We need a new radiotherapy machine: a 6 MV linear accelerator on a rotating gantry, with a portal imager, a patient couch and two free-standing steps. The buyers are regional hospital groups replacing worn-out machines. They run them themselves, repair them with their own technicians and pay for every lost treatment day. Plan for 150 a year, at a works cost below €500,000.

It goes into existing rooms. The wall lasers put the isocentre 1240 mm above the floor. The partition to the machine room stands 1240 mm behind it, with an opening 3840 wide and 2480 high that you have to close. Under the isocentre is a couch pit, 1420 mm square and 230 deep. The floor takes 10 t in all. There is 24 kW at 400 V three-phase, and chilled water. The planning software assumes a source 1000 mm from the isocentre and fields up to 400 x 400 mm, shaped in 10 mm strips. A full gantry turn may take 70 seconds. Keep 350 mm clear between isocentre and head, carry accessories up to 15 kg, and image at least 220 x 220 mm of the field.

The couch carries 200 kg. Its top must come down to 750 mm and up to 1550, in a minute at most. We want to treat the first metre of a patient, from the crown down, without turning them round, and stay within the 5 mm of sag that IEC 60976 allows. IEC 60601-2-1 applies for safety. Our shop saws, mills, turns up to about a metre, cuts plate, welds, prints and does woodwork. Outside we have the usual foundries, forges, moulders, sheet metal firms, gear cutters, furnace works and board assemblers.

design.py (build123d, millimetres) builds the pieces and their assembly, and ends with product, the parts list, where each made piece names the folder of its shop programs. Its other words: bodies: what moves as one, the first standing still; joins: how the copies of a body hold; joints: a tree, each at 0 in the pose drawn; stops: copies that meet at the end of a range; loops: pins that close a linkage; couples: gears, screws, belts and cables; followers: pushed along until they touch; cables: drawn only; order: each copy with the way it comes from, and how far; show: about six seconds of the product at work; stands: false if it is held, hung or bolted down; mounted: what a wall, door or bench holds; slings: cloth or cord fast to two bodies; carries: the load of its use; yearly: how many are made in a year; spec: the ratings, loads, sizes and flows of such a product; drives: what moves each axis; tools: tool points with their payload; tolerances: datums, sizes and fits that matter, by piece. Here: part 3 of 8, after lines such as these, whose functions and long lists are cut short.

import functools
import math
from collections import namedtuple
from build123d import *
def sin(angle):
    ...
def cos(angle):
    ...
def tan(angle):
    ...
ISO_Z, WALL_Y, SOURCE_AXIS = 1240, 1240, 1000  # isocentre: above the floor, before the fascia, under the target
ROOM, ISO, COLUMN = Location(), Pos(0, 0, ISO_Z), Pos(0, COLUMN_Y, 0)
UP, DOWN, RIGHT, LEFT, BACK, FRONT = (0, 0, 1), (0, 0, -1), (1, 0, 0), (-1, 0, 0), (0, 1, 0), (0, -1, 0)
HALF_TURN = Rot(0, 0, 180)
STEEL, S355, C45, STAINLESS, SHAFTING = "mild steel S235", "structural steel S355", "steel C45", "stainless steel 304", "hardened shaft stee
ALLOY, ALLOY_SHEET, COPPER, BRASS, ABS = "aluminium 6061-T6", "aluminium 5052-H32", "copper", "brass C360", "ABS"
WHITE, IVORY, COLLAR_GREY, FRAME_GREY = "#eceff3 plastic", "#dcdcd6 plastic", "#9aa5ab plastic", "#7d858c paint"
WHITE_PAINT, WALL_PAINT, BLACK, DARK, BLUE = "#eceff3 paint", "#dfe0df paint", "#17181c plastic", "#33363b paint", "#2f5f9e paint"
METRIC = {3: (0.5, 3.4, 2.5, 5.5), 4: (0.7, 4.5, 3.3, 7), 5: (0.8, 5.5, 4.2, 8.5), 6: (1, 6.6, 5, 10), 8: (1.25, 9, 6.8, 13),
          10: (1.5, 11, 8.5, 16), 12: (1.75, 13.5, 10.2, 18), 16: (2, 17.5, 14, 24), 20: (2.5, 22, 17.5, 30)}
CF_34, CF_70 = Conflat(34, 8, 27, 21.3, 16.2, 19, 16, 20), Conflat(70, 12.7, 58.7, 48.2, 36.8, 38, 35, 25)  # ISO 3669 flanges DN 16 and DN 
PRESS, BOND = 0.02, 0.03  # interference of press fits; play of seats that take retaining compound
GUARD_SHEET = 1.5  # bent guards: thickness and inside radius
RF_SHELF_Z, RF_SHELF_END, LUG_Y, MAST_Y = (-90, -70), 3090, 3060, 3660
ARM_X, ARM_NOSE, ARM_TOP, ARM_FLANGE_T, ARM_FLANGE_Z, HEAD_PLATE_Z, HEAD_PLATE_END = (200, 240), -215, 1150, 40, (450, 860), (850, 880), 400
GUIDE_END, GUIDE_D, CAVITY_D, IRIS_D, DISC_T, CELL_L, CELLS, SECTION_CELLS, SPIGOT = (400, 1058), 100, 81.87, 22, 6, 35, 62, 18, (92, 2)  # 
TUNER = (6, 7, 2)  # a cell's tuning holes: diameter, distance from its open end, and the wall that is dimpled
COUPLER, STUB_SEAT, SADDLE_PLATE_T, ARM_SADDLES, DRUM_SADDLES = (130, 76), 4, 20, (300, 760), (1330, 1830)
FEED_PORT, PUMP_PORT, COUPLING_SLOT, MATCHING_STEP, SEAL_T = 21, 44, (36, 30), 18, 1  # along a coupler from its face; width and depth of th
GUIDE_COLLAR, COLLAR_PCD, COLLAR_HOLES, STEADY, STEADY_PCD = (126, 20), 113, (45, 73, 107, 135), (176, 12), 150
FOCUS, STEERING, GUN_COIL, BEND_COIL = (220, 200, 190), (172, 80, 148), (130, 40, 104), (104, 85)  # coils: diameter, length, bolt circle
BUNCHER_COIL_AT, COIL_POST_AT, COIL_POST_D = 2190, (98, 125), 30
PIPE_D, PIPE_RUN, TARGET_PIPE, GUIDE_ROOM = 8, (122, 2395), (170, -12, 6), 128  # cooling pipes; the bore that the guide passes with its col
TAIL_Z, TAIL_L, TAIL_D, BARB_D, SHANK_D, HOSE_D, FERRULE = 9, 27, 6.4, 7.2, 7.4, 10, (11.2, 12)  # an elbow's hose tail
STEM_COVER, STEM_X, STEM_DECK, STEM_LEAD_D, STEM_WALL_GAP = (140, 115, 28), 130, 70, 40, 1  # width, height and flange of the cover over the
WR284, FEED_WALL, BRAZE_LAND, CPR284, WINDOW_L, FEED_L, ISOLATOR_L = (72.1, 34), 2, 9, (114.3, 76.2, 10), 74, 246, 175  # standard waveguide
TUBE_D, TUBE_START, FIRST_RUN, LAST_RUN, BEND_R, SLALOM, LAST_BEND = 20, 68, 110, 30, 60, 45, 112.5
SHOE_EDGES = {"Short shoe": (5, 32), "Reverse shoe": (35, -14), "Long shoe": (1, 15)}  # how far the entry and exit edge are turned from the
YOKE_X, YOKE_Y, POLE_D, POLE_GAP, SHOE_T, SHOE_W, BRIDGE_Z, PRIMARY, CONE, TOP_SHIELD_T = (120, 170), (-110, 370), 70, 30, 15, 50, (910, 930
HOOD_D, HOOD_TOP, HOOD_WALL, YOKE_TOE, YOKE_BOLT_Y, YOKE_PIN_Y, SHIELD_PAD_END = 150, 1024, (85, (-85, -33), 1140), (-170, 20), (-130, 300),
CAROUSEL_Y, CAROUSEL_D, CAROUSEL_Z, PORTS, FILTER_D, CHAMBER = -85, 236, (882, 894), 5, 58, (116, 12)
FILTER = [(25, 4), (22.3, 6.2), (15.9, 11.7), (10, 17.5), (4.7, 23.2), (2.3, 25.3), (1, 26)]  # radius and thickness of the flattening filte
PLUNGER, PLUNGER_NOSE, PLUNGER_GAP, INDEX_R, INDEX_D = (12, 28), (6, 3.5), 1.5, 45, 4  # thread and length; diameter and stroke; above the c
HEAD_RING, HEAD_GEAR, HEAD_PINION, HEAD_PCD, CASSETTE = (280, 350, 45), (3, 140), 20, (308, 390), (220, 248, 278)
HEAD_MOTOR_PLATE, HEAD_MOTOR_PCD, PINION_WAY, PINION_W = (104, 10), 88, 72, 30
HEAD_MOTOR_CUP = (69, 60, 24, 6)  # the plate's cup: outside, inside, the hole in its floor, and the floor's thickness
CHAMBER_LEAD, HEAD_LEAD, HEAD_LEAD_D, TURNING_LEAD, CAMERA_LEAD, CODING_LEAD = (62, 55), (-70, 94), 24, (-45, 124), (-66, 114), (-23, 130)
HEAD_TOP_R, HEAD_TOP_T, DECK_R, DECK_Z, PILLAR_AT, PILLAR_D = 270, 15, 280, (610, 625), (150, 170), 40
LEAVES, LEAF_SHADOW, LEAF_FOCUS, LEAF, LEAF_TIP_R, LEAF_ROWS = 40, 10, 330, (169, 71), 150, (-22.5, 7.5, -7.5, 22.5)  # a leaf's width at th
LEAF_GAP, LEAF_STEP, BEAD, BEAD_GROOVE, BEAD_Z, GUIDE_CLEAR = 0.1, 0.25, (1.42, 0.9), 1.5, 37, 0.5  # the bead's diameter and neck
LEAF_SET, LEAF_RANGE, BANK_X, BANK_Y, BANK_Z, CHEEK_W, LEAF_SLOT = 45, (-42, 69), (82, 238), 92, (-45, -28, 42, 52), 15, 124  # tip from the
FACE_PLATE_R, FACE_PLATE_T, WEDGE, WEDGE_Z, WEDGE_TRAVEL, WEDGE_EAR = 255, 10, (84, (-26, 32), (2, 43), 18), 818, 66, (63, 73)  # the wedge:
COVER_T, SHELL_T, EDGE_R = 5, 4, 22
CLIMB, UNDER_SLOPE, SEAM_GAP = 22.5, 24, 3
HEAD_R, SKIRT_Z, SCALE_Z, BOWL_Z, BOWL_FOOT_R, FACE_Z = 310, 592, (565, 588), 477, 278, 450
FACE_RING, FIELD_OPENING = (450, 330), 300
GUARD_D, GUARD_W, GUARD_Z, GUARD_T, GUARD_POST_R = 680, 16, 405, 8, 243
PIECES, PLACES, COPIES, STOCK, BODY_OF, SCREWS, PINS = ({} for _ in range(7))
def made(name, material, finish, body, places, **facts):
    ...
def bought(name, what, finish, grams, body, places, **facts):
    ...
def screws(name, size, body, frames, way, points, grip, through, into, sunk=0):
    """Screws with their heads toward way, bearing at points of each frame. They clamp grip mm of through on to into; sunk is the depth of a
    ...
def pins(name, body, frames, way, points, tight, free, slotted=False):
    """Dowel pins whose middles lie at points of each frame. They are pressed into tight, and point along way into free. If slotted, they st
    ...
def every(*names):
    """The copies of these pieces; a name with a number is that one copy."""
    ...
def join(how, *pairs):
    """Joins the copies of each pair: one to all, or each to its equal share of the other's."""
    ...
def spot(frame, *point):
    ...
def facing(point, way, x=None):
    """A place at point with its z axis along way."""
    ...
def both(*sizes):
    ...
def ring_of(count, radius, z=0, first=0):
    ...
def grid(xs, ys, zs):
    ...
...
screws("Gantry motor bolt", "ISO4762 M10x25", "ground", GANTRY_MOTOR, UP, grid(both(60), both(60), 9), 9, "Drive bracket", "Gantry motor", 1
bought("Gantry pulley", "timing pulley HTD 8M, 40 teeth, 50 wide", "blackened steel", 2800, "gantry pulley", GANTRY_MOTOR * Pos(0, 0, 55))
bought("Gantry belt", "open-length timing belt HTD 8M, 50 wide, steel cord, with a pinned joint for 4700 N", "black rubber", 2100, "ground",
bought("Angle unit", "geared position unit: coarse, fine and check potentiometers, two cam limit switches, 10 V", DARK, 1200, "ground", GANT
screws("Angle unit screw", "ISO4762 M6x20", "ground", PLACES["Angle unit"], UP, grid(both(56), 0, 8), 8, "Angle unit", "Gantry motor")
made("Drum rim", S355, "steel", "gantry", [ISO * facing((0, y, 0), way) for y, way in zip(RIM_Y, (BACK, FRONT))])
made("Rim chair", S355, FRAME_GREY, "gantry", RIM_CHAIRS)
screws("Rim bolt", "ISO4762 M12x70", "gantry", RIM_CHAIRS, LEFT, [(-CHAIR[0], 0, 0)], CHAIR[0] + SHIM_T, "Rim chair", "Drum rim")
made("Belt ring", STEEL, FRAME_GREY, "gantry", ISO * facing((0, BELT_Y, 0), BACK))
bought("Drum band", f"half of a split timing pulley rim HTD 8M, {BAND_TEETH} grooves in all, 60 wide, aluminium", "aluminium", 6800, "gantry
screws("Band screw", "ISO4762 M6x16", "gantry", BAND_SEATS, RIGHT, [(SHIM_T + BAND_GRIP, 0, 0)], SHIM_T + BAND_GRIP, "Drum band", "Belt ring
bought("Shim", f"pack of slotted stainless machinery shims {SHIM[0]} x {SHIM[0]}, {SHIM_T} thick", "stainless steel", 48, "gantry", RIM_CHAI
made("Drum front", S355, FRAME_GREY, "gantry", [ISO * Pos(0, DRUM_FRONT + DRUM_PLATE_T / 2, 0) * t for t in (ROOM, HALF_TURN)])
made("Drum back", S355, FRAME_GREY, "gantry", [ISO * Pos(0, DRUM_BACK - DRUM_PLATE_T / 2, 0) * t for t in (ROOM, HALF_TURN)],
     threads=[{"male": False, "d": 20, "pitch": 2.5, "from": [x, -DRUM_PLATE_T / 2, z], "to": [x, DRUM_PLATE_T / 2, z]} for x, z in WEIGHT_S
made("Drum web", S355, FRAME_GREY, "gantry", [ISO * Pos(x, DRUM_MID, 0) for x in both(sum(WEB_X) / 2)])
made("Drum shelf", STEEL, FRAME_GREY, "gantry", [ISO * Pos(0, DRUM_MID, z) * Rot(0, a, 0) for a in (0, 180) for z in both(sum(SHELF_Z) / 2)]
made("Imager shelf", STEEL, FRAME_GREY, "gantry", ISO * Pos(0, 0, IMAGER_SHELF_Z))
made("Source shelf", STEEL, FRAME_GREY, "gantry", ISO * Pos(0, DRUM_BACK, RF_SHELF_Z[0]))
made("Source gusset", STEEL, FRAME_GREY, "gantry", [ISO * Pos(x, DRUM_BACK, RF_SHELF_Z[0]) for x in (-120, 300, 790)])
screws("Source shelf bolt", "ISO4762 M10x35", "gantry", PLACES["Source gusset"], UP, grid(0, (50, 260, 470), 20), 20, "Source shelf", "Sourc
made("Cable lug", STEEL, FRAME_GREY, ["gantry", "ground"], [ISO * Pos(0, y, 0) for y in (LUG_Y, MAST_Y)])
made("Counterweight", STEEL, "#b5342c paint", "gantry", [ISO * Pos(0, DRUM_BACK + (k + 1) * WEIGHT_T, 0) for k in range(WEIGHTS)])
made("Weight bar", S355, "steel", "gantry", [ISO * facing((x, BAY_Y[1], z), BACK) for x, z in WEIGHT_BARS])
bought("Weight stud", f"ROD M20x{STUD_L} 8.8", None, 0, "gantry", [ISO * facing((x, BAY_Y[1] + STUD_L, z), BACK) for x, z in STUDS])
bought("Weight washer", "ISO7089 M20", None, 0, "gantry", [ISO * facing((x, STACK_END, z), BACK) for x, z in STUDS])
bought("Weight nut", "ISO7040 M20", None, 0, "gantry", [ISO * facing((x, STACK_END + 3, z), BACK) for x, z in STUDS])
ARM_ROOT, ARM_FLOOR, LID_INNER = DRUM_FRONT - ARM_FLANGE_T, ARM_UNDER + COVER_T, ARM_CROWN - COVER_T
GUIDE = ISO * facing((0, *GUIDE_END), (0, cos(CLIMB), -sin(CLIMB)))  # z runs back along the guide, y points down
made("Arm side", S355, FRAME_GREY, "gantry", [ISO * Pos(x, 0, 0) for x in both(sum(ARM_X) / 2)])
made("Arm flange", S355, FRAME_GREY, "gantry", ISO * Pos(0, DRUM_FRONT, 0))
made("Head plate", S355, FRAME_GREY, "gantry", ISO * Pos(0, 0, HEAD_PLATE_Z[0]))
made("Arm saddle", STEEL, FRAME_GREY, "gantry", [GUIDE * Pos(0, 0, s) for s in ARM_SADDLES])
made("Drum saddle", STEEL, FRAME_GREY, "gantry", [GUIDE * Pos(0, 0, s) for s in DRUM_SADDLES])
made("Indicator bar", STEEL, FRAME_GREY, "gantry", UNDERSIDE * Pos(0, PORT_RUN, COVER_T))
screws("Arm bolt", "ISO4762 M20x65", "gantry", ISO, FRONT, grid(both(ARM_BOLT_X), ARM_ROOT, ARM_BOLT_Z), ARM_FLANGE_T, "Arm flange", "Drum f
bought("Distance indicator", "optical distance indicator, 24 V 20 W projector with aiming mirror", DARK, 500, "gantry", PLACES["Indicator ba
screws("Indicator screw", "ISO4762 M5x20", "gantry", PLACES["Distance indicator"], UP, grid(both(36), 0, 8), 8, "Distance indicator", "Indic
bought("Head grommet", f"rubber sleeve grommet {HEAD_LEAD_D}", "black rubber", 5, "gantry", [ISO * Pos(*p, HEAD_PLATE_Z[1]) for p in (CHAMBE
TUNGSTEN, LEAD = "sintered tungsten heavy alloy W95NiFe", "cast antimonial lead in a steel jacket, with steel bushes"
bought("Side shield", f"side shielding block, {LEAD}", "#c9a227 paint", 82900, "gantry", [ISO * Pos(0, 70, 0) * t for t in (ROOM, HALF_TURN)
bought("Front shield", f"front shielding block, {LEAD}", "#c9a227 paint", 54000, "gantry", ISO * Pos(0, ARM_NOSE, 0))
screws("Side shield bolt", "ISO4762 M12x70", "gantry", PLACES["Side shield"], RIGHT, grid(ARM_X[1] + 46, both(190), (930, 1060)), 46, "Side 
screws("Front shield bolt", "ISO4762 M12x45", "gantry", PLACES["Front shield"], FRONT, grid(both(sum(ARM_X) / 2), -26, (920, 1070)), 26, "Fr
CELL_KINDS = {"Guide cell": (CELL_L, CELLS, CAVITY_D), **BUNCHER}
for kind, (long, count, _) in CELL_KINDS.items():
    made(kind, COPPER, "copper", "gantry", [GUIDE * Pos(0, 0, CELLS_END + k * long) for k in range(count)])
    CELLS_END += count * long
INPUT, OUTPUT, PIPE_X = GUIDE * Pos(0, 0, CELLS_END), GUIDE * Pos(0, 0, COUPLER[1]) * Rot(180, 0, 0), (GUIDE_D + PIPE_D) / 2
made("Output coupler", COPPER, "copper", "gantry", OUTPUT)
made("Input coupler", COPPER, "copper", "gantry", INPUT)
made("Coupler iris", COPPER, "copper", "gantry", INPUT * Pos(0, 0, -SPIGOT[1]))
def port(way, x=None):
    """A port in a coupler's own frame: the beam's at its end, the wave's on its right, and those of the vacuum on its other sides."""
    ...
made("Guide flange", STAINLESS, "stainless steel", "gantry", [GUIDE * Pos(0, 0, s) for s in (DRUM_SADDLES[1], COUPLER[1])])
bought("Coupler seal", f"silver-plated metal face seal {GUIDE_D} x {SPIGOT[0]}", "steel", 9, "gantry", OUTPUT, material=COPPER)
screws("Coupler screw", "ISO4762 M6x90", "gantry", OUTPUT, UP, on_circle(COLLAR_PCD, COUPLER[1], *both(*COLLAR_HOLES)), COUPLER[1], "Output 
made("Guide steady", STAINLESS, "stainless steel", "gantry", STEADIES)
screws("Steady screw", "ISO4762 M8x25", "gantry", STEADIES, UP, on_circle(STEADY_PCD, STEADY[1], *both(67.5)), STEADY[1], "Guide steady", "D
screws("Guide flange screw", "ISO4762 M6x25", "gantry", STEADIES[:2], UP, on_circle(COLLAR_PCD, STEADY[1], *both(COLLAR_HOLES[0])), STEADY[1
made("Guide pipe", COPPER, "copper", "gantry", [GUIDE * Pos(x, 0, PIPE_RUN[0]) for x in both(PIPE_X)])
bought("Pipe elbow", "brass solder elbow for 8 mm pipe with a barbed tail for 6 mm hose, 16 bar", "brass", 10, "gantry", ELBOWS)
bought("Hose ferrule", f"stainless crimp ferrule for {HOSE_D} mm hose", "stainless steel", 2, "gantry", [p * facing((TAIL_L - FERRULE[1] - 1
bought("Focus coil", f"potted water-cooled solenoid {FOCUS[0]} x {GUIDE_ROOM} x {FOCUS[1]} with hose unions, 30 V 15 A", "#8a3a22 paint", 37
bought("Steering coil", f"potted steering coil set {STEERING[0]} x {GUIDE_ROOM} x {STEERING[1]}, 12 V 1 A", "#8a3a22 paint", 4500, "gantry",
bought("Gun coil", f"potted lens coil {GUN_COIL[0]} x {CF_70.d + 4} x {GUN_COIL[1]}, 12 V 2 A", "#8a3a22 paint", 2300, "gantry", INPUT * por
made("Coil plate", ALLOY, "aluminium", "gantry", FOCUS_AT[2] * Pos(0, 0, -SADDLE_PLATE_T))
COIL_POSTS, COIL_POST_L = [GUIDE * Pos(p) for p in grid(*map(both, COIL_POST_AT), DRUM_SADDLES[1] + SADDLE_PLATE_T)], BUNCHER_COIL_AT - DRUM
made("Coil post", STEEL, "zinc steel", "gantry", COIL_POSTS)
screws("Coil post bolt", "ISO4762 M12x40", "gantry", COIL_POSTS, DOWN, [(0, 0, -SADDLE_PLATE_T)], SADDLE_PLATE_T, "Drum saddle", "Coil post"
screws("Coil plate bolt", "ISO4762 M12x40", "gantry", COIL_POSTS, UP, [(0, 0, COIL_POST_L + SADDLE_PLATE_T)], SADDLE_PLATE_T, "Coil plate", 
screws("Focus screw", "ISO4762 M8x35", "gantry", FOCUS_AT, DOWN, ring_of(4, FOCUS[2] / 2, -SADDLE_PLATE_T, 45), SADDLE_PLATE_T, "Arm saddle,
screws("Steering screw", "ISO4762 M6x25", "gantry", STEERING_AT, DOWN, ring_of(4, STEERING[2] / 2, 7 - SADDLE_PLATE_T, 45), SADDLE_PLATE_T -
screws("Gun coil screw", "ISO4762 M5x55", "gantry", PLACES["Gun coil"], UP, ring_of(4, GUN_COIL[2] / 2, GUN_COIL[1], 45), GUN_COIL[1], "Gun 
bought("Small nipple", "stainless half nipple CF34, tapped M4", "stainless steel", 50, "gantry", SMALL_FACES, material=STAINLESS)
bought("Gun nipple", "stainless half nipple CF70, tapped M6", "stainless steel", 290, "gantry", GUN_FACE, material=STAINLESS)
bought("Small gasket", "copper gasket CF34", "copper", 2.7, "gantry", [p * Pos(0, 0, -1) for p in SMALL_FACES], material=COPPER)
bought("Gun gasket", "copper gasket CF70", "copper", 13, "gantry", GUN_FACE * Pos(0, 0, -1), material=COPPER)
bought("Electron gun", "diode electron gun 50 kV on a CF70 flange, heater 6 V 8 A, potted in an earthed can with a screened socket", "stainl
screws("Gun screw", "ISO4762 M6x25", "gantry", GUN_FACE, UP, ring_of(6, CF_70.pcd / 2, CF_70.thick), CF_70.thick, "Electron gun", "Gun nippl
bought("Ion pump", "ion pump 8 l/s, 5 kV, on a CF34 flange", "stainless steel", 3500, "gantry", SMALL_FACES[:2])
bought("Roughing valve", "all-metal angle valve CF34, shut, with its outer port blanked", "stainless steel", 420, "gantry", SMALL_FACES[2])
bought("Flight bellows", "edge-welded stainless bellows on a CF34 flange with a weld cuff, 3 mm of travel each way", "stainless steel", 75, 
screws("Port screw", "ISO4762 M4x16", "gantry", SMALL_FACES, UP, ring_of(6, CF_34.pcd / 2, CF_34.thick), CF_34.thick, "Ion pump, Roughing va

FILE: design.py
# The wave comes in through a window, and what is left of it at the far end goes into the load. The feed is filled with SF6.
bought("Water load", "water load WR284 with its ceramic window, 2.5 MW, 2.5 kW mean", "copper", 2200, "gantry", OUTPUT * port(RIGHT, FRONT), material=COPPER)
bought("Feed window", "pillbox ceramic window WR284 with a CPR284 flange, 5 MW", "copper", 1400, "gantry", INPUT * port(RIGHT), material=COPPER)
FEED = INPUT * port(RIGHT) * Pos(0, 0, WINDOW_L)  # z runs from the window to the magnetron
FEED_HOLES = grid(both(48.6), both(14.7), CPR284[2]) + grid((-29.6, 0, 29.6), both(32.5), CPR284[2])
bought("Feed guide", f"flexible waveguide WR284, {FEED_L} long, with gasketed CPR284 flanges and an SF6 filling valve", "#2a2a2c paint", 1900, "gantry", FEED)
screws("Feed front screw", "ISO4762 M6x20", "gantry", FEED, UP, FEED_HOLES, CPR284[2], "Feed guide", "Feed window")
screws("Feed rear screw", "ISO4762 M6x20", "gantry", FEED * Pos(0, 0, FEED_L) * Rot(0, 180, 0), UP, FEED_HOLES, CPR284[2], "Feed guide", "Isolator")
bought("Isolator", "ferrite isolator WR284 with CPR284 flange and water load, 5 MW", "#3c6e47 paint", 7000, "gantry", FEED * Pos(0, 0, FEED_L))
MAGNETRON = Pos(spot(FEED, 0, 0, FEED_L + ISOLATOR_L))
MAGNETRON_FOOT = ISO_Z + RF_SHELF_Z[1] - MAGNETRON.position.Z
bought("Magnetron", "tunable S-band magnetron 5 MW 45 kV with its magnet and tuner", "#b0562b paint", 48000, "gantry", MAGNETRON)
screws("Isolator screw", "ISO4762 M6x25", "gantry", PLACES["Isolator"], DOWN, ring_of(4, 66, ISOLATOR_L - 12, 45), 12, "Isolator", "Magnetron")
screws("Magnetron bolt", "ISO4762 M10x35", "gantry", MAGNETRON, DOWN, grid((40, 180), both(80), MAGNETRON_FOOT - 20), 20, "Source shelf", "Magnetron")
# An earthed cover keeps 40 mm of air round the 45 kV cathode stem; its switch inhibits the pulses.
STEM = MAGNETRON * Pos(STEM_X, 0, STEM_DECK) * Rot(0, 0, 90)
made("Stem cover", ALLOY_SHEET, "aluminium", "gantry", STEM)
screws("Stem cover screw", "ISO4762 M5x10", "gantry", STEM, UP, grid(both(STEM_COVER[0] / 2 + STEM_COVER[2] / 2), both(45), GUARD_SHEET), GUARD_SHEET, "Stem cover", "Magnetron")
bought("Stem grommet", f"rubber sleeve grommet {STEM_LEAD_D}", "black rubber", 4, "gantry", STEM * Pos(0, 0, STEM_COVER[1]), material="rubber")


def cell(kind):
    """A cup with an iris; its spigot sits in the cell before it. Once brazed it is tuned by a bead pull, by dimpling the floor of its two blind holes."""
    (long, _, cavity), (spigot, deep), (tuner, back, wall) = CELL_KINDS[kind], SPIGOT, TUNER
    socket_r, floor = spigot / 2 + 0.04, DISC_T - deep
    with BuildPart() as part:
        lathe((IRIS_D / 2, -deep), (spigot / 2, -deep), (spigot / 2, 0), (GUIDE_D / 2, 0), (GUIDE_D / 2, long), (socket_r, long), (socket_r, long - deep), (cavity / 2, long - deep), (cavity / 2, floor), (IRIS_D / 2, floor))
        for s in (1, -1):
            bore(tuner, GUIDE_D / 2, (0, s * (cavity / 2 + wall), long - back), way=(0, s, 0))
    return part.part


def make_guide_cell():
    return cell("Guide cell")


def make_long_buncher():
    return cell("Long buncher")


def make_short_buncher():
    return cell("Short buncher")


def coupler(name, kind, socket, beam_d, ports):
    """One more cavity of this kind of cell, behind the socket of the iris. The wave meets it through a matching step and a slot toward +x, which is dressed to match on the bench.
    The vacuum ports open into the beam hole, where the wave is cut off."""
    (wide, long), (cell_l, _, cavity), low = COUPLER, CELL_KINDS[kind], FEED_PORT - WR284[1] / 2
    floor = socket + cell_l - DISC_T
    with BuildPart() as part:
        block(wide / 2, wide / 2, (0, long))
        bore(cavity, floor)
        bore(beam_d, long)
        bore(SPIGOT[0] + 0.08, socket)
        for across, high, deep in ((WR284[0], round((floor + low + WR284[1]) / 2), MATCHING_STEP), (COUPLING_SLOT[0], floor, COUPLING_SLOT[1])):
            with BuildSketch(side(wide / 2)):
                patch(across / 2, (low, high), 6)
            extrude(amount=-deep, mode=Mode.SUBTRACT)
        for way, size in ports:
            bore(size.tube, STUB_SEAT, port(way).position, way=-Vector(way))
            if way != UP:
                bore(size.bore - 2, wide / 2, port(way).position, way=-Vector(way))
        if name == "Output coupler":
            bore(GUIDE_D + 0.1, SEAL_T)
        screw_holes(name, part)
    return part.part


def make_output_coupler():
    return coupler("Output coupler", "Guide cell", SPIGOT[1], CF_34.bore, [(BACK, CF_34), (UP, CF_34)])


def make_input_coupler():
    return coupler("Input coupler", "Short buncher", DISC_T - SPIGOT[1], IRIS_D, [(FRONT, CF_34), (LEFT, CF_34), (UP, CF_70)])


def make_coupler_iris():
    """The disc between the input coupler and the first buncher cell; it centres the one on the other."""
    return plain_ring(SPIGOT[0], IRIS_D, DISC_T)


def make_coupler_seal():
    """It is drawn as squeezed; the spigot inside it carries the wall current."""
    return plain_ring(GUIDE_D - 0.1, SPIGOT[0] + 0.2, SEAL_T)


def guide_seat():
    """Room for the guide and its two pipes."""
    eye(GUIDE_D + 0.2)
    SlotOverall(2 * PIPE_X + PIPE_D + 2, 2 * PIPE_D, mode=Mode.SUBTRACT)


def make_guide_flange():
    with BuildPart() as part:
        with BuildSketch():
            Circle(GUIDE_COLLAR[0] / 2)
            guide_seat()
        extrude(amount=GUIDE_COLLAR[1])
        screw_holes("Guide flange", part, ["Coupler screw", "Guide flange screw"])
    return part.part


def make_guide_steady():
    """Half a ring, which comes in from the side."""
    with BuildPart() as part:
        with BuildSketch():
            Circle(STEADY[0] / 2)
            patch((10, STEADY[0]), STEADY[0], mode=Mode.INTERSECT)
            guide_seat()
        extrude(amount=STEADY[1])
        screw_holes("Guide steady", part)
    return part.part


def make_coil_plate():
    with BuildPart() as part:
        with BuildSketch():
            patch(*[v + 20 for v in COIL_POST_AT], 20)
            eye(GUIDE_ROOM)
        extrude(amount=SADDLE_PLATE_T)
        screw_holes("Coil plate", part)
    return part.part


def make_coil_post():
    with BuildPart() as part:
        boss(COIL_POST_D, COIL_POST_L)
        screw_holes("Coil post", part)
    return part.part


def make_guide_pipe():
    return plain_ring(PIPE_D, PIPE_D - 2, PIPE_RUN[1] - PIPE_RUN[0])


def make_pipe_elbow():
    r, barbs = TAIL_D / 2, [point for x in (TAIL_L - 10, TAIL_L - 6.5, TAIL_L - 3) for point in ((x, TAIL_D / 2), (x, BARB_D / 2))]
    with BuildPart() as part:
        boss(PIPE_D - 2.1, 8, way=DOWN)
        boss(PIPE_D, TAIL_Z + 5)
        with BuildSketch(level(TAIL_Z)):
            outline((0, 0), (0, SHANK_D / 2), (TAIL_L - FERRULE[1], SHANK_D / 2), (TAIL_L - FERRULE[1], r), *barbs, (TAIL_L, r - 0.2), (TAIL_L, 0))
        revolve(axis=Axis((0, 0, TAIL_Z), RIGHT))
        bore(4, TAIL_Z + 10.5, (0, 0, -8))
        bore(3.8, TAIL_L, (0, 0, TAIL_Z), way=RIGHT)
    return part.part


def make_hose_ferrule():
    """Its lip is crimped on to the tail's shank, and its skirt squeezes the hose on to the barbs."""
    d, long = FERRULE
    with BuildPart() as part:
        lathe((SHANK_D / 2, 0), (d / 2, 0), (d / 2, long), (HOSE_D / 2, long), (HOSE_D / 2, 1), (SHANK_D / 2, 1))
    return part.part


def conflat(size, way=UP):
    """An ISO 3669 flange behind its face at z = 0, with the gasket's recess; the knife edge is left out"""
    boss(size.d, size.thick, way=way)
    bore(size.bore, size.thick, way=way)
    bore(size.gasket + 0.1, 1, way=way)

def nipple(name, size, screw):
    with BuildPart() as part:
        add(Pos(0, 0, -size.stand - STUB_SEAT) * plain_ring(size.tube - 0.1, size.bore, size.stand + STUB_SEAT - size.thick))
        conflat(size, DOWN)
        screw_holes(name, part, [screw])
    return part.part


def make_small_nipple():
    return nipple("Small nipple", CF_34, "Port screw")


def make_gun_nipple():
    return nipple("Gun nipple", CF_70, "Gun screw")


def make_small_gasket():
    return plain_ring(CF_34.gasket, CF_34.clear, 2)


def make_gun_gasket():
    return plain_ring(CF_70.gasket, CF_70.clear, 2)


def coil(name, d, length, inside):
    with BuildPart() as part:
        boss(d, length)
        chamfer(part.edges().filter_by(GeomType.CIRCLE), 3)
        bore(inside, length)
        screw_holes(name, part)
    return part.part


def make_focus_coil():
    return coil("Focus coil", *FOCUS[:2], GUIDE_ROOM)


def make_steering_coil():
    return coil("Steering coil", *STEERING[:2], GUIDE_ROOM)


def make_gun_coil():
    return coil("Gun coil", *GUN_COIL[:2], CF_70.d + 4)


def make_electron_gun():
    with BuildPart() as part:
        conflat(CF_70)
        lathe((9, CF_70.thick), (19, CF_70.thick), (19, 45), (23, 49), (23, 158), (21, 160), (0, 160), (0, 30), (9, 30))
        screw_holes("Electron gun", part)
    return part.part


def make_ion_pump():
    with BuildPart() as part:
        conflat(CF_34)
        boss(CF_34.tube, 48, (0, 0, CF_34.thick))
        boss(15, 50, (0, 0, 45), way=BACK)
        block(45, (45, 145), (0, 80))
        bore(CF_34.bore, 36)
        screw_holes("Ion pump", part)
    return part.part


def make_roughing_valve():
    with BuildPart() as part:
        conflat(CF_34)
        lathe((0, 36), (CF_34.bore / 2, 36), (CF_34.bore / 2, CF_34.thick), (CF_34.tube / 2, CF_34.thick), (CF_34.tube / 2, 40), (19, 40), (19, 80), (6, 80), (6, 95), (0, 95))
        boss(CF_34.tube, 38, (0, 0, 58), way=FRONT)
        boss(CF_34.d, 2 * CF_34.thick, (0, -38, 58), way=FRONT)
        screw_holes("Roughing valve", part)
    return part.part


def make_flight_bellows():
    """It takes the guide's growth with heat, and what the arm and the drum are out of line."""
    neck, cuff = CF_34.tube / 2, TUBE_START - CF_34.stand
    folds = [point for z in range(31, 43, 3) for point in ((neck, z), (15, z + 1), (15, z + 1.5), (neck, z + 2.5))]
    with BuildPart() as part:
        conflat(CF_34)
        lathe((CF_34.bore / 2, CF_34.thick), (neck, CF_34.thick), *folds, (neck, cuff - 3), (12, cuff - 3), (12, cuff + 4), (TUBE_D / 2 + 0.05, cuff + 4), (TUBE_D / 2 + 0.05, cuff), (CF_34.bore / 2, cuff))
        screw_holes("Flight bellows", part)
    return part.part


def waveguide(zs, wall=FEED_WALL, mode=Mode.ADD):
    block(WR284[0] / 2 + wall, WR284[1] / 2 + wall, zs, mode)


def feed_flange(zs):
    block(CPR284[0] / 2, CPR284[1] / 2, zs)


def make_water_load():
    with BuildPart() as part:
        waveguide((0, 70))
        waveguide((0, 3), BRAZE_LAND)
        boss(90, 30, (0, 0, 22))
        block((-38, 105), 19, (70, 122))
        waveguide((0, 35), 0, Mode.SUBTRACT)
    return part.part


def make_feed_window():
    with BuildPart() as part:
        waveguide((0, WINDOW_L))
        waveguide((0, 3), BRAZE_LAND)
        boss(90, 30, (0, 0, 20))
        feed_flange((WINDOW_L - 12, WINDOW_L))
        for zs in ((0, 33), (37, WINDOW_L)):  # the ceramic disc lies between them
            waveguide(zs, 0, Mode.SUBTRACT)
        screw_holes("Feed window", part, ["Feed front screw"])
    return part.part


def make_feed_guide():
    with BuildPart() as part:
        waveguide((0, FEED_L))
        for z in range(42, FEED_L - 42, 12):
            waveguide((z, z + 6), 4)
        feed_flange((0, CPR284[2]))
        feed_flange((FEED_L - CPR284[2], FEED_L))
        waveguide((0, FEED_L), 0, Mode.SUBTRACT)
        screw_holes("Feed guide", part)
    return part.part


def make_isolator():
    with BuildPart() as part:
        feed_flange((0, 16))
        block(40, 22, (0, ISOLATOR_L))
        block(42, 62, (30, 110))
        boss(156, 12, (0, 0, ISOLATOR_L), way=DOWN)
        waveguide((0, ISOLATOR_L), 0, Mode.SUBTRACT)
        screw_holes("Isolator", part)
    return part.part


def make_magnetron():
    half = STEM_COVER[0] / 2
    with BuildPart() as part:
        boss(156, 22, way=RIGHT)
        boss(96, 90, way=RIGHT)
        boss(130, 120, (STEM_X, -60, 0), way=BACK)
        boss(50, 140, (STEM_X, 0, 0))
        block((24, 215), 110, (MAGNETRON_FOOT, MAGNETRON_FOOT + 45))
        for s in (1, -1):
            block((70, 200), (s * 60, s * 110), (MAGNETRON_FOOT, STEM_DECK))
        block((STEM_X - half, STEM_X + half), (-135, 110), (STEM_DECK - 14, STEM_DECK))  # the earthed deck round the stem
        screw_holes("Magnetron", part)
    return part.part


def bent_hat(wide, high, flange=0):
    """The section of a guard of sheet: a roof on two walls, with feet turned outward."""
    t, x = GUARD_SHEET, wide / 2
    outside = [(x + flange, 0), (x + flange, t), (x, t), (x, high)] if flange else [(x, 0), (x, high)]
    half = outside + [(0, high), (0, high - t), (x - t, high - t), (x - t, 0)]
    with BuildSketch() as section:
        outline(*half)
        fillet(corners(section, (x, high), *[(x - t, 0)] * bool(flange)), 2 * t)
        fillet(corners(section, (x - t, high - t), *[(x, t)] * bool(flange)), t)
        mirror(about=Plane.YZ)
    return section.sketch


def make_stem_cover():
    """Four walls are folded down from the roof; the corners stay open by a bend's radius."""
    wide, high, flange = STEM_COVER
    with BuildPart() as part:
        for plane, section in ((Plane.XZ, bent_hat(wide, high, flange)), (Plane.YZ, Pos(0, STEM_WALL_GAP) * bent_hat(wide, high - STEM_WALL_GAP))):
            extrude(plane * section, amount=wide / 2 - 2 * GUARD_SHEET, both=True)
        bore(STEM_LEAD_D, high)
        screw_holes("Stem cover", part)
    return part.part


def make_stem_grommet():
    return grommet(STEM_LEAD_D, 4)


# ---------------------------------------------------------------- slalom bend, target and fixed head
TARGET_TOP = SOURCE_AXIS + 2
LAST_CENTRE = (BEND_R, TARGET_TOP + LAST_RUN)
SLALOM_CHORD = 2 * BEND_R * sin(SLALOM / 2)
SLALOM_RUN = (GUIDE_END[0] - LAST_CENTRE[0] - BEND_R * sin(CLIMB) - 2 * SLALOM_CHORD) / cos(CLIMB)
SLALOM_DIP = (SLALOM_RUN - (LAST_CENTRE[1] + BEND_R * cos(CLIMB) - GUIDE_END[1]) / sin(CLIMB)) / 2
FLIGHT = [(FIRST_RUN - TUBE_START, -SLALOM), (SLALOM_DIP, SLALOM), (SLALOM_RUN - SLALOM_DIP - FIRST_RUN, -LAST_BEND), (LAST_RUN, 0)]  # straight, then bend
FLIGHT_START = spot(ISO.inverse() * GUIDE, 0, 0, -TUBE_START)


def flight_path():
    """The edges of the flight tube's centre line, and the middle of each bend with the way outward from its centre."""
    on = lambda angle: Vector(0, -cos(angle), sin(angle))
    point, heading, edges, middles = FLIGHT_START, CLIMB, [], []
    for straight, bend in FLIGHT:
        edges.append(Edge.make_line(point, point := point + on(heading) * straight))
        if bend:
            middle, end = (point + on(heading + b / 2) * (2 * BEND_R * sin(abs(b) / 2)) for b in (bend / 2, bend))
            edges.append(Edge.make_three_point_arc(point, middle, end))
            point, heading, middles = end, heading + bend, middles + [(middle, on(heading + bend / 2 - math.copysign(90, bend)))]
    return edges, middles


POLES = [ISO * facing(m + Vector(s * YOKE_X[0], 0, 0), (-s, 0, 0), out.cross(Vector(-s, 0, 0))) for s in (1, -1) for m, out in flight_path()[1]]  # y points out of the bend
YOKES, SHIELD_Z, POLE_L = [ISO * Pos(x, 0, 0) for x in both(sum(YOKE_X) / 2)], LID_INNER - TOP_SHIELD_T, YOKE_X[0] - POLE_GAP / 2 - SHOE_T
HEAD_MOTOR_Y = HEAD_GEAR[0] * (HEAD_GEAR[1] + HEAD_PINION) / 2
made("Flight tube", STAINLESS, "stainless steel", "gantry", ISO)
made("Target holder", COPPER, "copper", "gantry", ISO * Pos(0, 0, PRIMARY[2]))
made("Target pipe", COPPER, "copper", "gantry", PLACES["Target holder"][0] * facing((-TARGET_PIPE[0] / 2, *TARGET_PIPE[1:]), RIGHT))
bought("Target", "tungsten target button 12 x 2", "steel", 2.5, "gantry", ISO * Pos(0, 0, SOURCE_AXIS))
screws("Target screw", "ISO4762 M5x30", "gantry", PLACES["Target holder"], UP, ring_of(3, 22, 20, 30), 20, "Target holder", "Primary cone")
bought("Primary cone", f"primary collimator with its hood, {TUNGSTEN}", "steel", 48700, "gantry", ISO, material="tungsten")
screws("Cone screw", "ISO4762 M6x25", "gantry", ISO, DOWN, ring_of(4, 66, BRIDGE_Z[0] + 7, 45), BRIDGE_Z[1] - BRIDGE_Z[0] - 7, "Cone bridge", "Primary cone", 7)
made("Cone bridge", STEEL, FRAME_GREY, "gantry", ISO * Pos(0, 0, BRIDGE_Z[0]))
made("Magnet yoke", STEEL, BLUE, "gantry", YOKES)
made("Magnet pole", STEEL, "zinc steel", "gantry", POLES)
# Each shoe covers its own bend, so that one field of 0.36 T turns 6 MeV electrons at R60 through 45, 45 and 112.5 degrees. It asks 4300 ampere-turns of each coil.
# The slanted edges make the slalom achromatic: the dispersion rises to 131 mm in the reverse bend and is back at 0.1 mm and 0.002 rad at the target,
# where a parallel beam has shrunk to a half in the bend's plane and to a sixth across it. The shoes of the two yokes are the same pieces, turned over.
SHOES = [p * Pos(0, 0, POLE_L + SHOE_T / 2) * Rot(0, 180 * ((k < 3) == (k % 3 == 1)), 0) for k, p in enumerate(POLES)]  # the beam runs toward +x of each
for k, name in enumerate(SHOE_EDGES):
    made(name, STEEL, "zinc steel", "gantry", SHOES[k::3])
bought("Bend coil", "potted water-cooled coil 104 x 70 x 85 with hose unions, 90 turns, 12 V 60 A", "#8a3a22 paint", 2600, "gantry", POLES)
screws("Pole bolt", "ISO4762 M8x150", "gantry", POLES, DOWN, grid(both(15), 0, YOKE_X[0] - YOKE_X[1]), YOKE_X[1] - YOKE_X[0] + POLE_L, "Magnet yoke, Magnet pole", ", ".join(SHOE_EDGES))
screws("Bridge bolt", "ISO4762 M8x65", "gantry", [ISO, ISO * HALF_TURN], RIGHT, grid(YOKE_X[1], both(45), sum(BRIDGE_Z) / 2), YOKE_X[1] - YOKE_X[0], "Magnet yoke", "Cone bridge")
# Magnets, target and carousel lift out as one, with the collimator in place: the front bolts are driven from above, the rear ones lie outside it. The pins are set once the target is trimmed.
screws("Yoke toe bolt", "ISO4762 M12x40", "gantry", YOKES, UP, [(0, YOKE_BOLT_Y[0], HEAD_PLATE_Z[1] + YOKE_TOE[1])], YOKE_TOE[1], "Magnet yoke", "Head plate")
screws("Yoke bolt", "ISO4762 M12x35", "gantry", YOKES, DOWN, [(0, YOKE_BOLT_Y[1], HEAD_PLATE_Z[0] + 13)], 17, "Head plate", "Magnet yoke", 13)
pins("Yoke pin", "gantry", YOKES, UP, [(0, YOKE_PIN_Y, HEAD_PLATE_Z[1])], "Head plate", "Magnet yoke")
bought("Top shield", f"top shielding block, {LEAD}", "#c9a227 paint", 71300, "gantry", ISO * Pos(0, 0, SHIELD_Z))
screws("Top shield bolt", "ISO4762 M10x40", "gantry", YOKES, UP, grid(0, (-70, 120, 340), LID_INNER - 12), TOP_SHIELD_T - 12, "Top shield", "Magnet yoke", 12)
CAROUSEL, CAROUSEL_DRIVE = ISO * facing((0, CAROUSEL_Y, BRIDGE_Z[1]), DOWN), "geared DC motor 24 V 10 W, 600:1, with index switches"
bought("Carousel motor", CAROUSEL_DRIVE, DARK, 420, "gantry", CAROUSEL)
bought("Carousel shaft", CAROUSEL_DRIVE, "steel", 60, "carousel", CAROUSEL)
screws("Carousel screw", "ISO4762 M4x30", "gantry", CAROUSEL, UP, ring_of(4, 18, BRIDGE_Z[1] - BRIDGE_Z[0], 45), BRIDGE_Z[1] - BRIDGE_Z[0], "Cone bridge", "Carousel motor")

made("Carousel", ALLOY, "aluminium", "carousel", ISO * Pos(0, CAROUSEL_Y, CAROUSEL_Z[0]))
made("Beam filter", STAINLESS, "stainless steel", "carousel", [PLACES["Carousel"][0] * Pos(p) for p in ring_of(PORTS, -CAROUSEL_Y, 0, 90)[:2]])
# The plunger drops into a seat at each port, and holds the filter on the beam's axis within the play of the gearbox
INDEX_PLUNGER, INDEX = "spring plunger M12 x 28 with a round acetal nose of 6, 3.5 mm stroke, 18 to 55 N, with thread locking patch", ISO * Pos(INDEX_R, CAROUSEL_Y, CAROUSEL_Z[1] + PLUNGER_GAP)
NOSE_OUT = PLUNGER_GAP + (PLUNGER_NOSE[0] - math.sqrt(PLUNGER_NOSE[0] ** 2 - INDEX_D ** 2)) / 2
bought("Index plunger", INDEX_PLUNGER, "blackened steel", 15, "gantry", INDEX, threads=[{"male": True, "d": PLUNGER[0], "pitch": METRIC[PLUNGER[0]][0], "from": [0, 0, PLUNGER[1]], "to": [0, 0, 0]}])
bought("Plunger nose", INDEX_PLUNGER, WHITE, 0.5, "plunger nose", INDEX * Pos(0, 0, -NOSE_OUT))
bought("Ion chamber", "sealed dual ionisation chamber, 320 V", "#d8c27a paint", 600, "gantry", ISO * facing((0, 0, HEAD_PLATE_Z[0]), DOWN))
screws("Chamber screw", "ISO4762 M4x16", "gantry", PLACES["Ion chamber"], UP, ring_of(3, 52, CHAMBER[1] - 4.5, 270), CHAMBER[1] - 4.5, "Ion chamber", "Head plate", 4.5)
HEAD_BEARING, HEAD_DRIVE = "sealed four-point slewing ring 426 x 280, 140 teeth of module 3", "geared DC motor 24 V 30 W, 400:1, with brake, potentiometers and cam limit switches"
HEAD_HANG, HEAD_MOTOR = ISO * facing((0, 0, HEAD_PLATE_Z[0]), DOWN), ISO * facing((0, HEAD_MOTOR_Y, HEAD_PLATE_Z[0] + HEAD_MOTOR_CUP[3]), DOWN, BACK)
CUP_SUNK = HEAD_PLATE_Z[1] - HEAD_PLATE_Z[0] - HEAD_MOTOR_CUP[3]
bought("Head ring inner", HEAD_BEARING, "steel", 10500, "gantry", HEAD_HANG)
bought("Head ring outer", HEAD_BEARING, "steel", 12000, "collimator", HEAD_HANG)
screws("Head ring bolt", "ISO4762 M8x45", "gantry", HEAD_HANG, UP, ring_of(8, HEAD_PCD[0] / 2, 32), 32, "Head ring inner", "Head plate", 9)
CABLE_CASSETTE = "loop-back flat cable cassette 278 x 220 for 370 degrees: 24 V 16 A, bus, video, eight switch lines and stop chain"
bought("Cassette inner", CABLE_CASSETTE, BLACK, 450, "gantry", HEAD_HANG)
bought("Cassette outer", CABLE_CASSETTE, BLACK, 550, "collimator", HEAD_HANG)
screws("Cassette screw", "ISO4762 M4x45", "gantry", HEAD_HANG, UP, ring_of(3, sum(CASSETTE[:2]) / 4, 36, 90), 36, "Cassette inner", "Head plate", 5)
bought("Head motor", HEAD_DRIVE, DARK, 1700, "gantry", HEAD_MOTOR)
bought("Head motor shaft", HEAD_DRIVE, "steel", 80, "head pinion", HEAD_MOTOR)
# The plate's cup sinks the motor into the head plate, close to its pinion. Motor, plate and pinion lift out from above as one.
made("Head motor plate", STEEL, "zinc steel", "gantry", HEAD_MOTOR)
screws("Head motor screw", "ISO4762 M5x16", "gantry", HEAD_MOTOR, UP, ring_of(4, 22, HEAD_MOTOR_CUP[3], 45), HEAD_MOTOR_CUP[3], "Head motor plate", "Head motor")
screws("Head drive screw", "ISO4762 M6x25", "gantry", HEAD_MOTOR, DOWN, ring_of(4, HEAD_MOTOR_PCD / 2, -CUP_SUNK - HEAD_MOTOR_PLATE[1], 45), HEAD_MOTOR_PLATE[1], "Head motor plate", "Head plate")
PINION_DROP = HEAD_MOTOR_CUP[3] + 8
made("Head pinion", "alloy steel 42CrMo4", "steel", "head pinion", HEAD_MOTOR * Pos(0, 0, PINION_DROP))


def make_flight_tube():
    with BuildPart() as part:
        with BuildSketch(Plane(ISO.inverse() * GUIDE).offset(-TUBE_START)):
            Circle(TUBE_D / 2)
            eye(TUBE_D - 2)
        sweep(path=Wire(flight_path()[0]))
    return part.part


def make_target_holder():
    seat = TARGET_TOP - PRIMARY[2]
    with BuildPart() as part:
        lathe((0, -6), (12.4, -6), (12.4, 0), (30, 0), (30, 20), (TUBE_D / 2 + 0.05, 20), (TUBE_D / 2 + 0.05, seat), (6.05, seat), (6.05, seat - 2), (0, seat - 2))
        bore(PIPE_D + 0.1, 80, (-40, *TARGET_PIPE[1:]), way=RIGHT)
        screw_holes("Target holder", part)
    return part.part


def make_target_pipe():
    return plain_ring(PIPE_D, PIPE_D - 2, TARGET_PIPE[0])


def make_target():
    with BuildPart() as part:
        boss(12, 2)
    return part.part


def make_primary_cone():
    """Its hood rises all round the target, and a wall on it stands before the last bend, between the yokes and up to the top shield."""
    (d, low, high), (wall_x, wall_y, wall_top) = PRIMARY, HOOD_WALL
    with BuildPart() as part:
        boss(d, high - low, (0, 0, low))
        boss(HOOD_D, HOOD_TOP - BRIDGE_Z[1], (0, 0, BRIDGE_Z[1]))
        with BuildSketch(level(high + 3)) as wall:
            patch(wall_x, wall_y)
            chamfer(wall.vertices().group_by(Axis.Y)[0], 25)
        extrude(amount=wall_top - high - 3)
        bore(52, high + 3 - BRIDGE_Z[1], (0, CAROUSEL_Y, BRIDGE_Z[1]))  # for the carousel's motor
        bore(62, HOOD_TOP - high, (0, 0, high))  # for the target holder and its pipe
        block(HOOD_D, [TARGET_PIPE[1] + v for v in both(PIPE_D / 2 + 1)], (high, HOOD_TOP), Mode.SUBTRACT)
        with BuildSketch(Plane.XZ):
            outline((0, low), ((SOURCE_AXIS - low) * tan(CONE / 2), low), (12.5, SOURCE_AXIS - 12.5 / tan(CONE / 2)), (12.5, high), (0, high))
        revolve(axis=Axis.Z, mode=Mode.SUBTRACT)
        screw_holes("Primary cone", part)
    return part.part


def make_cone_bridge():
    with BuildPart() as part:
        with BuildSketch():
            patch(YOKE_X[0], (CAROUSEL_Y - 30, 80))
            eye(PRIMARY[0] + 2)
            eye(18, (0, CAROUSEL_Y))
            eye(PLUNGER[0], (INDEX_R, CAROUSEL_Y))
        extrude(amount=BRIDGE_Z[1] - BRIDGE_Z[0])
        screw_holes("Cone bridge", part)
    return part.part


def make_magnet_yoke():
    with BuildPart() as part:
        with BuildSketch(Plane.YZ) as plate:
            patch(YOKE_Y, (HEAD_PLATE_Z[1], SHIELD_Z))
            patch((YOKE_TOE[0], YOKE_Y[0]), (HEAD_PLATE_Z[1], HEAD_PLATE_Z[1] + YOKE_TOE[1]))
            fillet(corners(plate, (YOKE_Y[0], HEAD_PLATE_Z[1] + YOKE_TOE[1])), 5)
        extrude(amount=(YOKE_X[1] - YOKE_X[0]) / 2, both=True)
        screw_holes("Magnet yoke", part)
    return part.part


def make_magnet_pole():
    r = POLE_D / 2
    with BuildPart() as part:
        lathe((0, 0), (r - 1, 0), (r, 1), (r, POLE_L - 1), (r - 1, POLE_L), (0, POLE_L))
        screw_holes("Magnet pole", part)
    return part.part


def shoe(name, angle):
    """A sector about the centre of its bend, whose edges are turned about the points where the beam crosses them."""
    with BuildPart() as part:
        with BuildSketch(), Locations((0, -BEND_R)):
            Circle(BEND_R + SHOE_W / 2)
            Circle(BEND_R - SHOE_W / 2, mode=Mode.SUBTRACT)
            (entry_in, entry_out), (exit_in, exit_out) = ([(s * (BEND_R * sin(angle / 2) + run * sin(angle / 2 - edge)), BEND_R * cos(angle / 2) + run * cos(angle / 2 - edge)) for run in both(-0.8 * SHOE_W)]
                                                          for s, edge in zip((-1, 1), SHOE_EDGES[name]))
            outline(entry_in, exit_in, exit_out, (0, 3 * BEND_R), entry_out, mode=Mode.INTERSECT)
        extrude(amount=SHOE_T / 2, both=True)
        screw_holes(name, part, ["Pole bolt"])
    return part.part


def make_short_shoe():
    return shoe("Short shoe", SLALOM)


def make_reverse_shoe():
    return shoe("Reverse shoe", SLALOM)


def make_long_shoe():
    return shoe("Long shoe", LAST_BEND)


def make_bend_coil():
    return coil("Bend coil", *BEND_COIL, POLE_D + 0.2)


def make_top_shield():
    with BuildPart() as part:
        with BuildSketch():
            patch(YOKE_X[1], YOKE_Y, 15)
        extrude(amount=TOP_SHIELD_T)
        chamfer(part.edges().group_by(Axis.Z)[-1], 10)
        with BuildSketch():
            patch(HOOD_WALL[0], (HOOD_WALL[1][0], SHIELD_PAD_END), 15)  # the pad over the target
        extrude(amount=HOOD_WALL[2] + 2 - SHIELD_Z)
        screw_holes("Top shield", part)
    return part.part


def make_carousel_motor():
    return inline_motor("Carousel motor", 12, (48, 28), (40, 32))


def make_carousel_shaft():
    return keyed_shaft(12, BRIDGE_Z[1] - CAROUSEL_Z[0], BRIDGE_Z[1] - CAROUSEL_Z[1])

def make_carousel():
    with BuildPart() as part:
        with BuildSketch():
            Circle(CAROUSEL_D / 2)
            eye(FILTER_D, *[p[:2] for p in ring_of(PORTS, -CAROUSEL_Y, 0, 90)])
            eye(INDEX_D, *[p[:2] for p in ring_of(PORTS, INDEX_R)])
            eye(12 - PRESS)
            window((0, key_size(12)[1]), key_size(12)[0] / 2)
        extrude(amount=CAROUSEL_Z[1] - CAROUSEL_Z[0])
    return part.part


def make_index_plunger():
    """The nose's collar runs in a chamber behind the mouth."""
    d, stroke = PLUNGER_NOSE
    with BuildPart() as part:
        boss(*PLUNGER)
        chamfer(part.edges().filter_by(GeomType.CIRCLE), 0.6)
        bore(d + 0.06, d)
        bore(d + 2.06, stroke + 2, (0, 0, d))
        with BuildSketch(level(PLUNGER[1])):
            RegularPolygon(3, 6, major_radius=False)
        extrude(amount=-5, mode=Mode.SUBTRACT)
    return part.part


def make_plunger_nose():
    d, stroke = PLUNGER_NOSE
    with BuildPart() as part:
        with BuildSketch(Plane.XZ):
            with Locations((0, d / 2)):
                Circle(d / 2)
            window((-d, 0), (0, d))
            patch((0, d / 2), (d / 2, d + stroke))
            patch((0, d / 2 + 1), (d + stroke, d + stroke + 2))
        revolve(axis=Axis.Z)
    return part.part


def make_beam_filter():
    """The cone that flattens the 6 MV field: it is 20 mm thicker on the axis than at the edge of the 400 field, and takes the centre down to 0.48 of that."""
    with BuildPart() as part:
        r = FILTER_D / 2 + 0.045  # pressed into aluminium
        lathe((0, 0), (r - 0.5, 0), (r, 0.5), (r, FILTER[0][1]), *FILTER, (0, FILTER[-1][1]))
    return part.part


def make_ion_chamber():
    with BuildPart() as part:
        boss(*CHAMBER)
        bore(90, 2, (0, 0, CHAMBER[1] - 2))
        screw_holes("Ion chamber", part)
    return part.part


def make_head_ring_inner():
    return inner_ring("Head ring inner", *HEAD_RING)


def make_head_ring_outer():
    return outer_ring("Head ring outer", gear_outline(*HEAD_GEAR, 0.15, 90), *HEAD_RING[1:])


def make_cassette_inner():
    return inner_ring("Cassette inner", *CASSETTE[:2], HEAD_RING[2])


def make_cassette_outer():
    return outer_ring("Cassette outer", Face(Wire.make_circle(CASSETTE[2] / 2)), CASSETTE[1], HEAD_RING[2])


def make_head_motor():
    return inline_motor("Head motor", 12, (58, 55), (52, 60), (46, 20), (36, 15))


def make_head_motor_plate():
    (outside, inside, hole), floor = (d / 2 for d in HEAD_MOTOR_CUP[:3]), HEAD_MOTOR_CUP[3]
    rim, top = HEAD_MOTOR_PLATE[0] / 2, -CUP_SUNK - HEAD_MOTOR_PLATE[1]
    with BuildPart() as part:
        lathe((hole, 0), (inside, 0), (inside, top + 1), (inside + 1, top), (rim, top), (rim, -CUP_SUNK), (outside, -CUP_SUNK), (outside, floor - 1), (outside - 1, floor), (hole, floor))
        screw_holes("Head motor plate", part)
    return part.part


def make_head_motor_shaft():
    return keyed_shaft(12, PINION_DROP + PINION_W, PINION_DROP + 1)


def make_head_pinion():
    return pinion(HEAD_GEAR[0], HEAD_PINION, PINION_W, 12, 180 / HEAD_PINION)


join("weld", ("Arm flange", "Arm side"), ("Head plate", "Arm side"), ("Indicator bar", "Arm side"), *[(s, "Arm side") for s in every("Arm saddle")], *[(s, "Drum web") for s in every("Drum saddle")])
GUIDE_STACK = every(*CELL_KINDS, "Coupler iris", "Input coupler")
for k, pair in enumerate(zip(GUIDE_STACK, GUIDE_STACK[1:]), 1):  # four sections are brazed in a vacuum furnace, then welded to each other on the bench, before the pipes go on
    join("braze" if k % SECTION_CELLS else "weld", pair)
FLANGE_CELLS = [(s - COUPLER[1]) // CELL_L for s in (DRUM_SADDLES[1], COUPLER[1])]
join("braze", *[(flange, GUIDE_STACK[k]) for flange, k in zip(every("Guide flange"), FLANGE_CELLS)], ("Flight tube", "Flight bellows"), ("Flight tube", "Target holder"), ("Target", "Target holder"),
     ("Target pipe", "Target holder"), *[("Output coupler", c) for c in ("Small nipple-1", "Small nipple-4", "Water load")], *[("Input coupler", c) for c in ("Small nipple-2", "Small nipple-3", "Gun nipple", "Feed window")])
join("solder", *[(every("Guide pipe", "Target pipe")[k // 2], elbow) for k, elbow in enumerate(every("Pipe elbow"))], *[(c, "Guide pipe") for c in GUIDE_STACK[1:-3]])  # tin-silver; a seam along the whole of each pipe
join("crimp", ("Hose ferrule", "Pipe elbow"))
join("glue", ("Stem grommet", "Stem cover"))
join("glue", ("Bend coil", "Magnet pole"), ("Head grommet", "Head plate"))  # potting resin; contact adhesive
join("press", ("Carousel", "Carousel shaft"), ("Carousel", "Beam filter"))
join("glue", ("Head pinion", "Head motor shaft"))  # retaining compound; the key carries the torque


# ---------------------------------------------------------------- collimator frame
HEAD_TOP_Z = HEAD_PLATE_Z[0] - HEAD_RING[2] - HEAD_TOP_T
PILLARS = [ISO * Pos(x, y, DECK_Z[1]) for x in both(PILLAR_AT[0]) for y in both(PILLAR_AT[1])]
made("Head top plate", STEEL, "zinc steel", "collimator", ISO * Pos(0, 0, HEAD_TOP_Z))
screws("Head top bolt", "ISO4762 M8x30", "collimator", ISO, DOWN, ring_of(8, HEAD_PCD[1] / 2, HEAD_TOP_Z, 22.5), HEAD_TOP_T, "Head top plate", "Head ring outer")
# Pins set the collimator on its bearing: top plate to ring, through two pillars to the deck, and deck to leaf guides.
# The ring and each leaf guide take one pin in a reamed hole, which locates, and the other in a slot that points at it, which only clocks.
# The ring comes with its hole and slot set out from the raceway.
pins("Ring pin", "collimator", [ISO], UP, ring_of(2, HEAD_PCD[1] / 2, HEAD_TOP_Z + HEAD_TOP_T, 90), "Head top plate", "Head ring outer", slotted=True)
pins("Pillar top pin", "collimator", PILLARS[::3], DOWN, [(13, 0, HEAD_TOP_Z - DECK_Z[1])], "Head top plate", "Head pillar")
pins("Pillar foot pin", "collimator", PILLARS[::3], UP, [(13, 0, 0)], "Leaf deck", "Head pillar")
screws("Cassette drive screw", "ISO4762 M4x25", "collimator", ISO, DOWN, ring_of(3, sum(CASSETTE[1:]) / 4, HEAD_TOP_Z, 60), HEAD_TOP_T, "Head top plate", "Cassette outer")
made("Head pillar", C45, "zinc steel", "collimator", PILLARS)
screws("Pillar top bolt", "ISO4762 M8x25", "collimator", PILLARS, UP, [(0, 0, HEAD_TOP_Z - DECK_Z[1] + 6.5)], 6.5, "Head top plate", "Head pillar", HEAD_TOP_T - 6.5)
made("Leaf deck", STEEL, "zinc steel", "collimator", ISO * Pos(0, 0, DECK_Z[0]))
screws("Pillar foot bolt", "ISO4762 M8x30", "collimator", PILLARS, DOWN, [(0, 0, DECK_Z[0] - DECK_Z[1])], DECK_Z[1] - DECK_Z[0], "Leaf deck", "Head pillar")
made("Face plate", STEEL, "zinc steel", "collimator", ISO * Pos(0, 0, BOWL_Z + SHELL_T))


def make_head_top_plate():
    with BuildPart() as part:
        with BuildSketch():
            Circle(HEAD_TOP_R)
            eye(CASSETTE[0])
            window(35, (-150, 0), 10)  # for the field light
            eye(14, TURNING_LEAD, CAMERA_LEAD, CODING_LEAD)
        extrude(amount=HEAD_TOP_T)
        screw_holes("Head top plate", part)
    return part.part


def make_head_pillar():
    with BuildPart() as part:
        boss(PILLAR_D, HEAD_TOP_Z - DECK_Z[1])
        screw_holes("Head pillar", part)
    return part.part


def make_leaf_deck():
    with BuildPart() as part:
        with BuildSketch():
            Circle(DECK_R)
            window(BANK_X[0] - 2, BANK_X[0] - 2, 8)
        extrude(amount=DECK_Z[1] - DECK_Z[0])
        screw_holes("Leaf deck", part, ["Bank bolt", "Backup block screw", "Camera screw", "Mirror screw"])
    return part.part


def make_face_plate():
    with BuildPart() as part:
        with BuildSketch():
            Circle(FACE_PLATE_R)
            eye(FIELD_OPENING)
            eye(6, *[p[:2] for p in ring_of(3, GUARD_POST_R, 0, 30)])
        extrude(amount=FACE_PLATE_T)
        screw_holes("Face plate", part, ["Accessory screw"])
    return part.part


# ---------------------------------------------------------------- two banks of 40 leaves
# The leaves fan out about the target, so that their sides lie along the rays.
LEAF_Z, LEAF_ANGLE = SOURCE_AXIS - LEAF_FOCUS, math.degrees(math.atan(LEAVES * LEAF_SHADOW / 2 / SOURCE_AXIS)) * 2 / LEAVES
BANK_MID, BANK_L, BANK_CHEEK_Y = sum(BANK_X) / 2, BANK_X[1] - BANK_X[0], BANK_Y - CHEEK_W / 2
BANKS = [ISO * Pos(0, 0, LEAF_Z) * t for t in (ROOM, HALF_TURN)]
FAN = [Pos(0, 0, LEAF_FOCUS) * Rot((k - (LEAVES - 1) / 2) * LEAF_ANGLE, 0, 0) * Pos(0, 0, -LEAF_FOCUS) for k in range(LEAVES)]
LEAF_BODIES, LEAF_KINDS = [f"leaf {bank}{k + 1}" for bank in "AB" for k in range(LEAVES)], ["Leaf low", "Leaf upper", "Leaf lower", "Leaf high"]
LEAF_AT = [b * f * Pos(LEAF_SET, 0, 0) for b in BANKS for f in FAN]
LEAF_AXES = [f * Pos(0, math.copysign(LEAF_STEP, LEAF_ROWS[k % 4]), LEAF_ROWS[k % 4]) for k, f in enumerate(FAN)]
LEAF_MOTORS = [b * axis * facing((BANK_X[1], 0, 0), RIGHT) for b in BANKS for axis in LEAF_AXES]
LEAF_DRIVE, NUT_BACK = "geared DC motor 10 mm 12 V 0.5 W with encoder, M2 lead screw and nut", LEAF_SET - LEAF_RANGE[1]
made("Leaf guide", BRASS, "brass", "collimator", [b * Pos(BANK_MID, 0, 0) for b in BANKS])

made("Leaf keeper", BRASS, "brass", "collimator", PLACES["Leaf guide"])
pins("Bank pin", "collimator", PLACES["Leaf guide"], UP, grid(0, both(BANK_CHEEK_Y), BANK_Z[0]), "Leaf deck", "Leaf guide", slotted=True)
made("Bank cheek", ALLOY, "aluminium", "collimator", [b * Pos(BANK_MID, y, 0) for b in BANKS for y in both(BANK_CHEEK_Y)])
screws("Bank bolt", "ISO4762 M6x110", "collimator", PLACES["Bank cheek"], UP, grid(both(52), 0, BANK_Z[3]), BANK_Z[3] - BANK_Z[0], "Leaf keeper, Bank cheek, Leaf guide", "Leaf deck")
made("Leaf motor plate", ALLOY, "aluminium", "collimator", [b * Pos(BANK_X[1], 0, 0) for b in BANKS])
screws("Leaf plate screw", "ISO4762 M4x16", "collimator", PLACES["Leaf motor plate"], RIGHT, grid(6, both(BANK_CHEEK_Y), (-12, 26)), 6, "Leaf motor plate", "Bank cheek")
for row, kind in enumerate(LEAF_KINDS):
    bought(kind, f"focused collimator leaf with its drive slot at {LEAF_ROWS[row]:g}, {TUNGSTEN}", "steel", 670, LEAF_BODIES[row::4], LEAF_AT[row::4], material="tungsten")
bought("Leaf motor", LEAF_DRIVE, "steel", 16, "collimator", LEAF_MOTORS, threads=[{"male": True, "d": 8, "pitch": 1.25, "from": [0, 0, 6], "to": [0, 0, 0]}])
bought("Leaf nut", LEAF_DRIVE, "brass", 0.7, LEAF_BODIES, [m * Pos(0, 0, NUT_BACK) for m in LEAF_MOTORS])
bought("Leaf harness", "flexible circuit harness for 40 motors and their encoders, 12 V", "#b06a1e plastic", 25, "collimator", [b * Pos(BANK_X[1] + 40, 0, 0) for b in BANKS])
bought("Leaf driver", "40-channel DC servo driver module with its converter from 24 V to 12 V, 0.1 A a channel, serial bus", "#1f6b3a plastic", 350, "collimator", [ISO * t * facing((195, 0, HEAD_TOP_Z), DOWN) for t in (ROOM, HALF_TURN)])
screws("Leaf driver screw", "ISO4762 M4x10", "collimator", PLACES["Leaf driver"], UP, grid(both(48), both(50), 4), 4, "Leaf driver", "Head top plate")


def bead_centres(way):
    """y and z of the beads on the leaves' upper edges (way 1) or lower edges (-1)."""
    return [tuple(spot(f, 0, 0, way * BEAD_Z))[1:] for f in FAN]


def guide_radius(way):
    return LEAF_FOCUS - way * (LEAF[1] / 2 + GUIDE_CLEAR)


def leaf_bed(name, way):
    """A plate whose face follows the fan of the leaves, with a round-bottomed groove for each bead."""
    with BuildPart() as part:
        with BuildSketch(side(-BANK_L / 2)):
            if way > 0:
                with Locations((0, LEAF_FOCUS)):
                    Circle(guide_radius(way))
                patch(BANK_Y, (0, BANK_Z[3]), mode=Mode.INTERSECT)
                patch(BANK_Y, BANK_Z[2:])
            else:
                patch(BANK_Y, BANK_Z[:2])
                eye(2 * guide_radius(way), (0, LEAF_FOCUS))
            with Locations(*[(y, z - 2 * way) for y, z in bead_centres(way)]):
                SlotCenterToCenter(4, BEAD_GROOVE, rotation=90, mode=Mode.SUBTRACT)
        extrude(amount=BANK_L)
        screw_holes(name, part)
    return part.part


def make_leaf_guide():
    return leaf_bed("Leaf guide", -1)


def make_leaf_keeper():
    return leaf_bed("Leaf keeper", 1)


def make_bank_cheek():
    with BuildPart() as part:
        block(BANK_L / 2, CHEEK_W / 2, BANK_Z[1:3])
        screw_holes("Bank cheek", part)
    return part.part


def make_leaf_motor_plate():
    """The motors' M8 holes pass their nuts."""
    with BuildPart() as part:
        block((0, 6), BANK_Y, (-36, BANK_Z[2]))
        bore(8, 6, *[axis.position for axis in LEAF_AXES], way=RIGHT)
        screw_holes("Leaf motor plate", part)
    return part.part
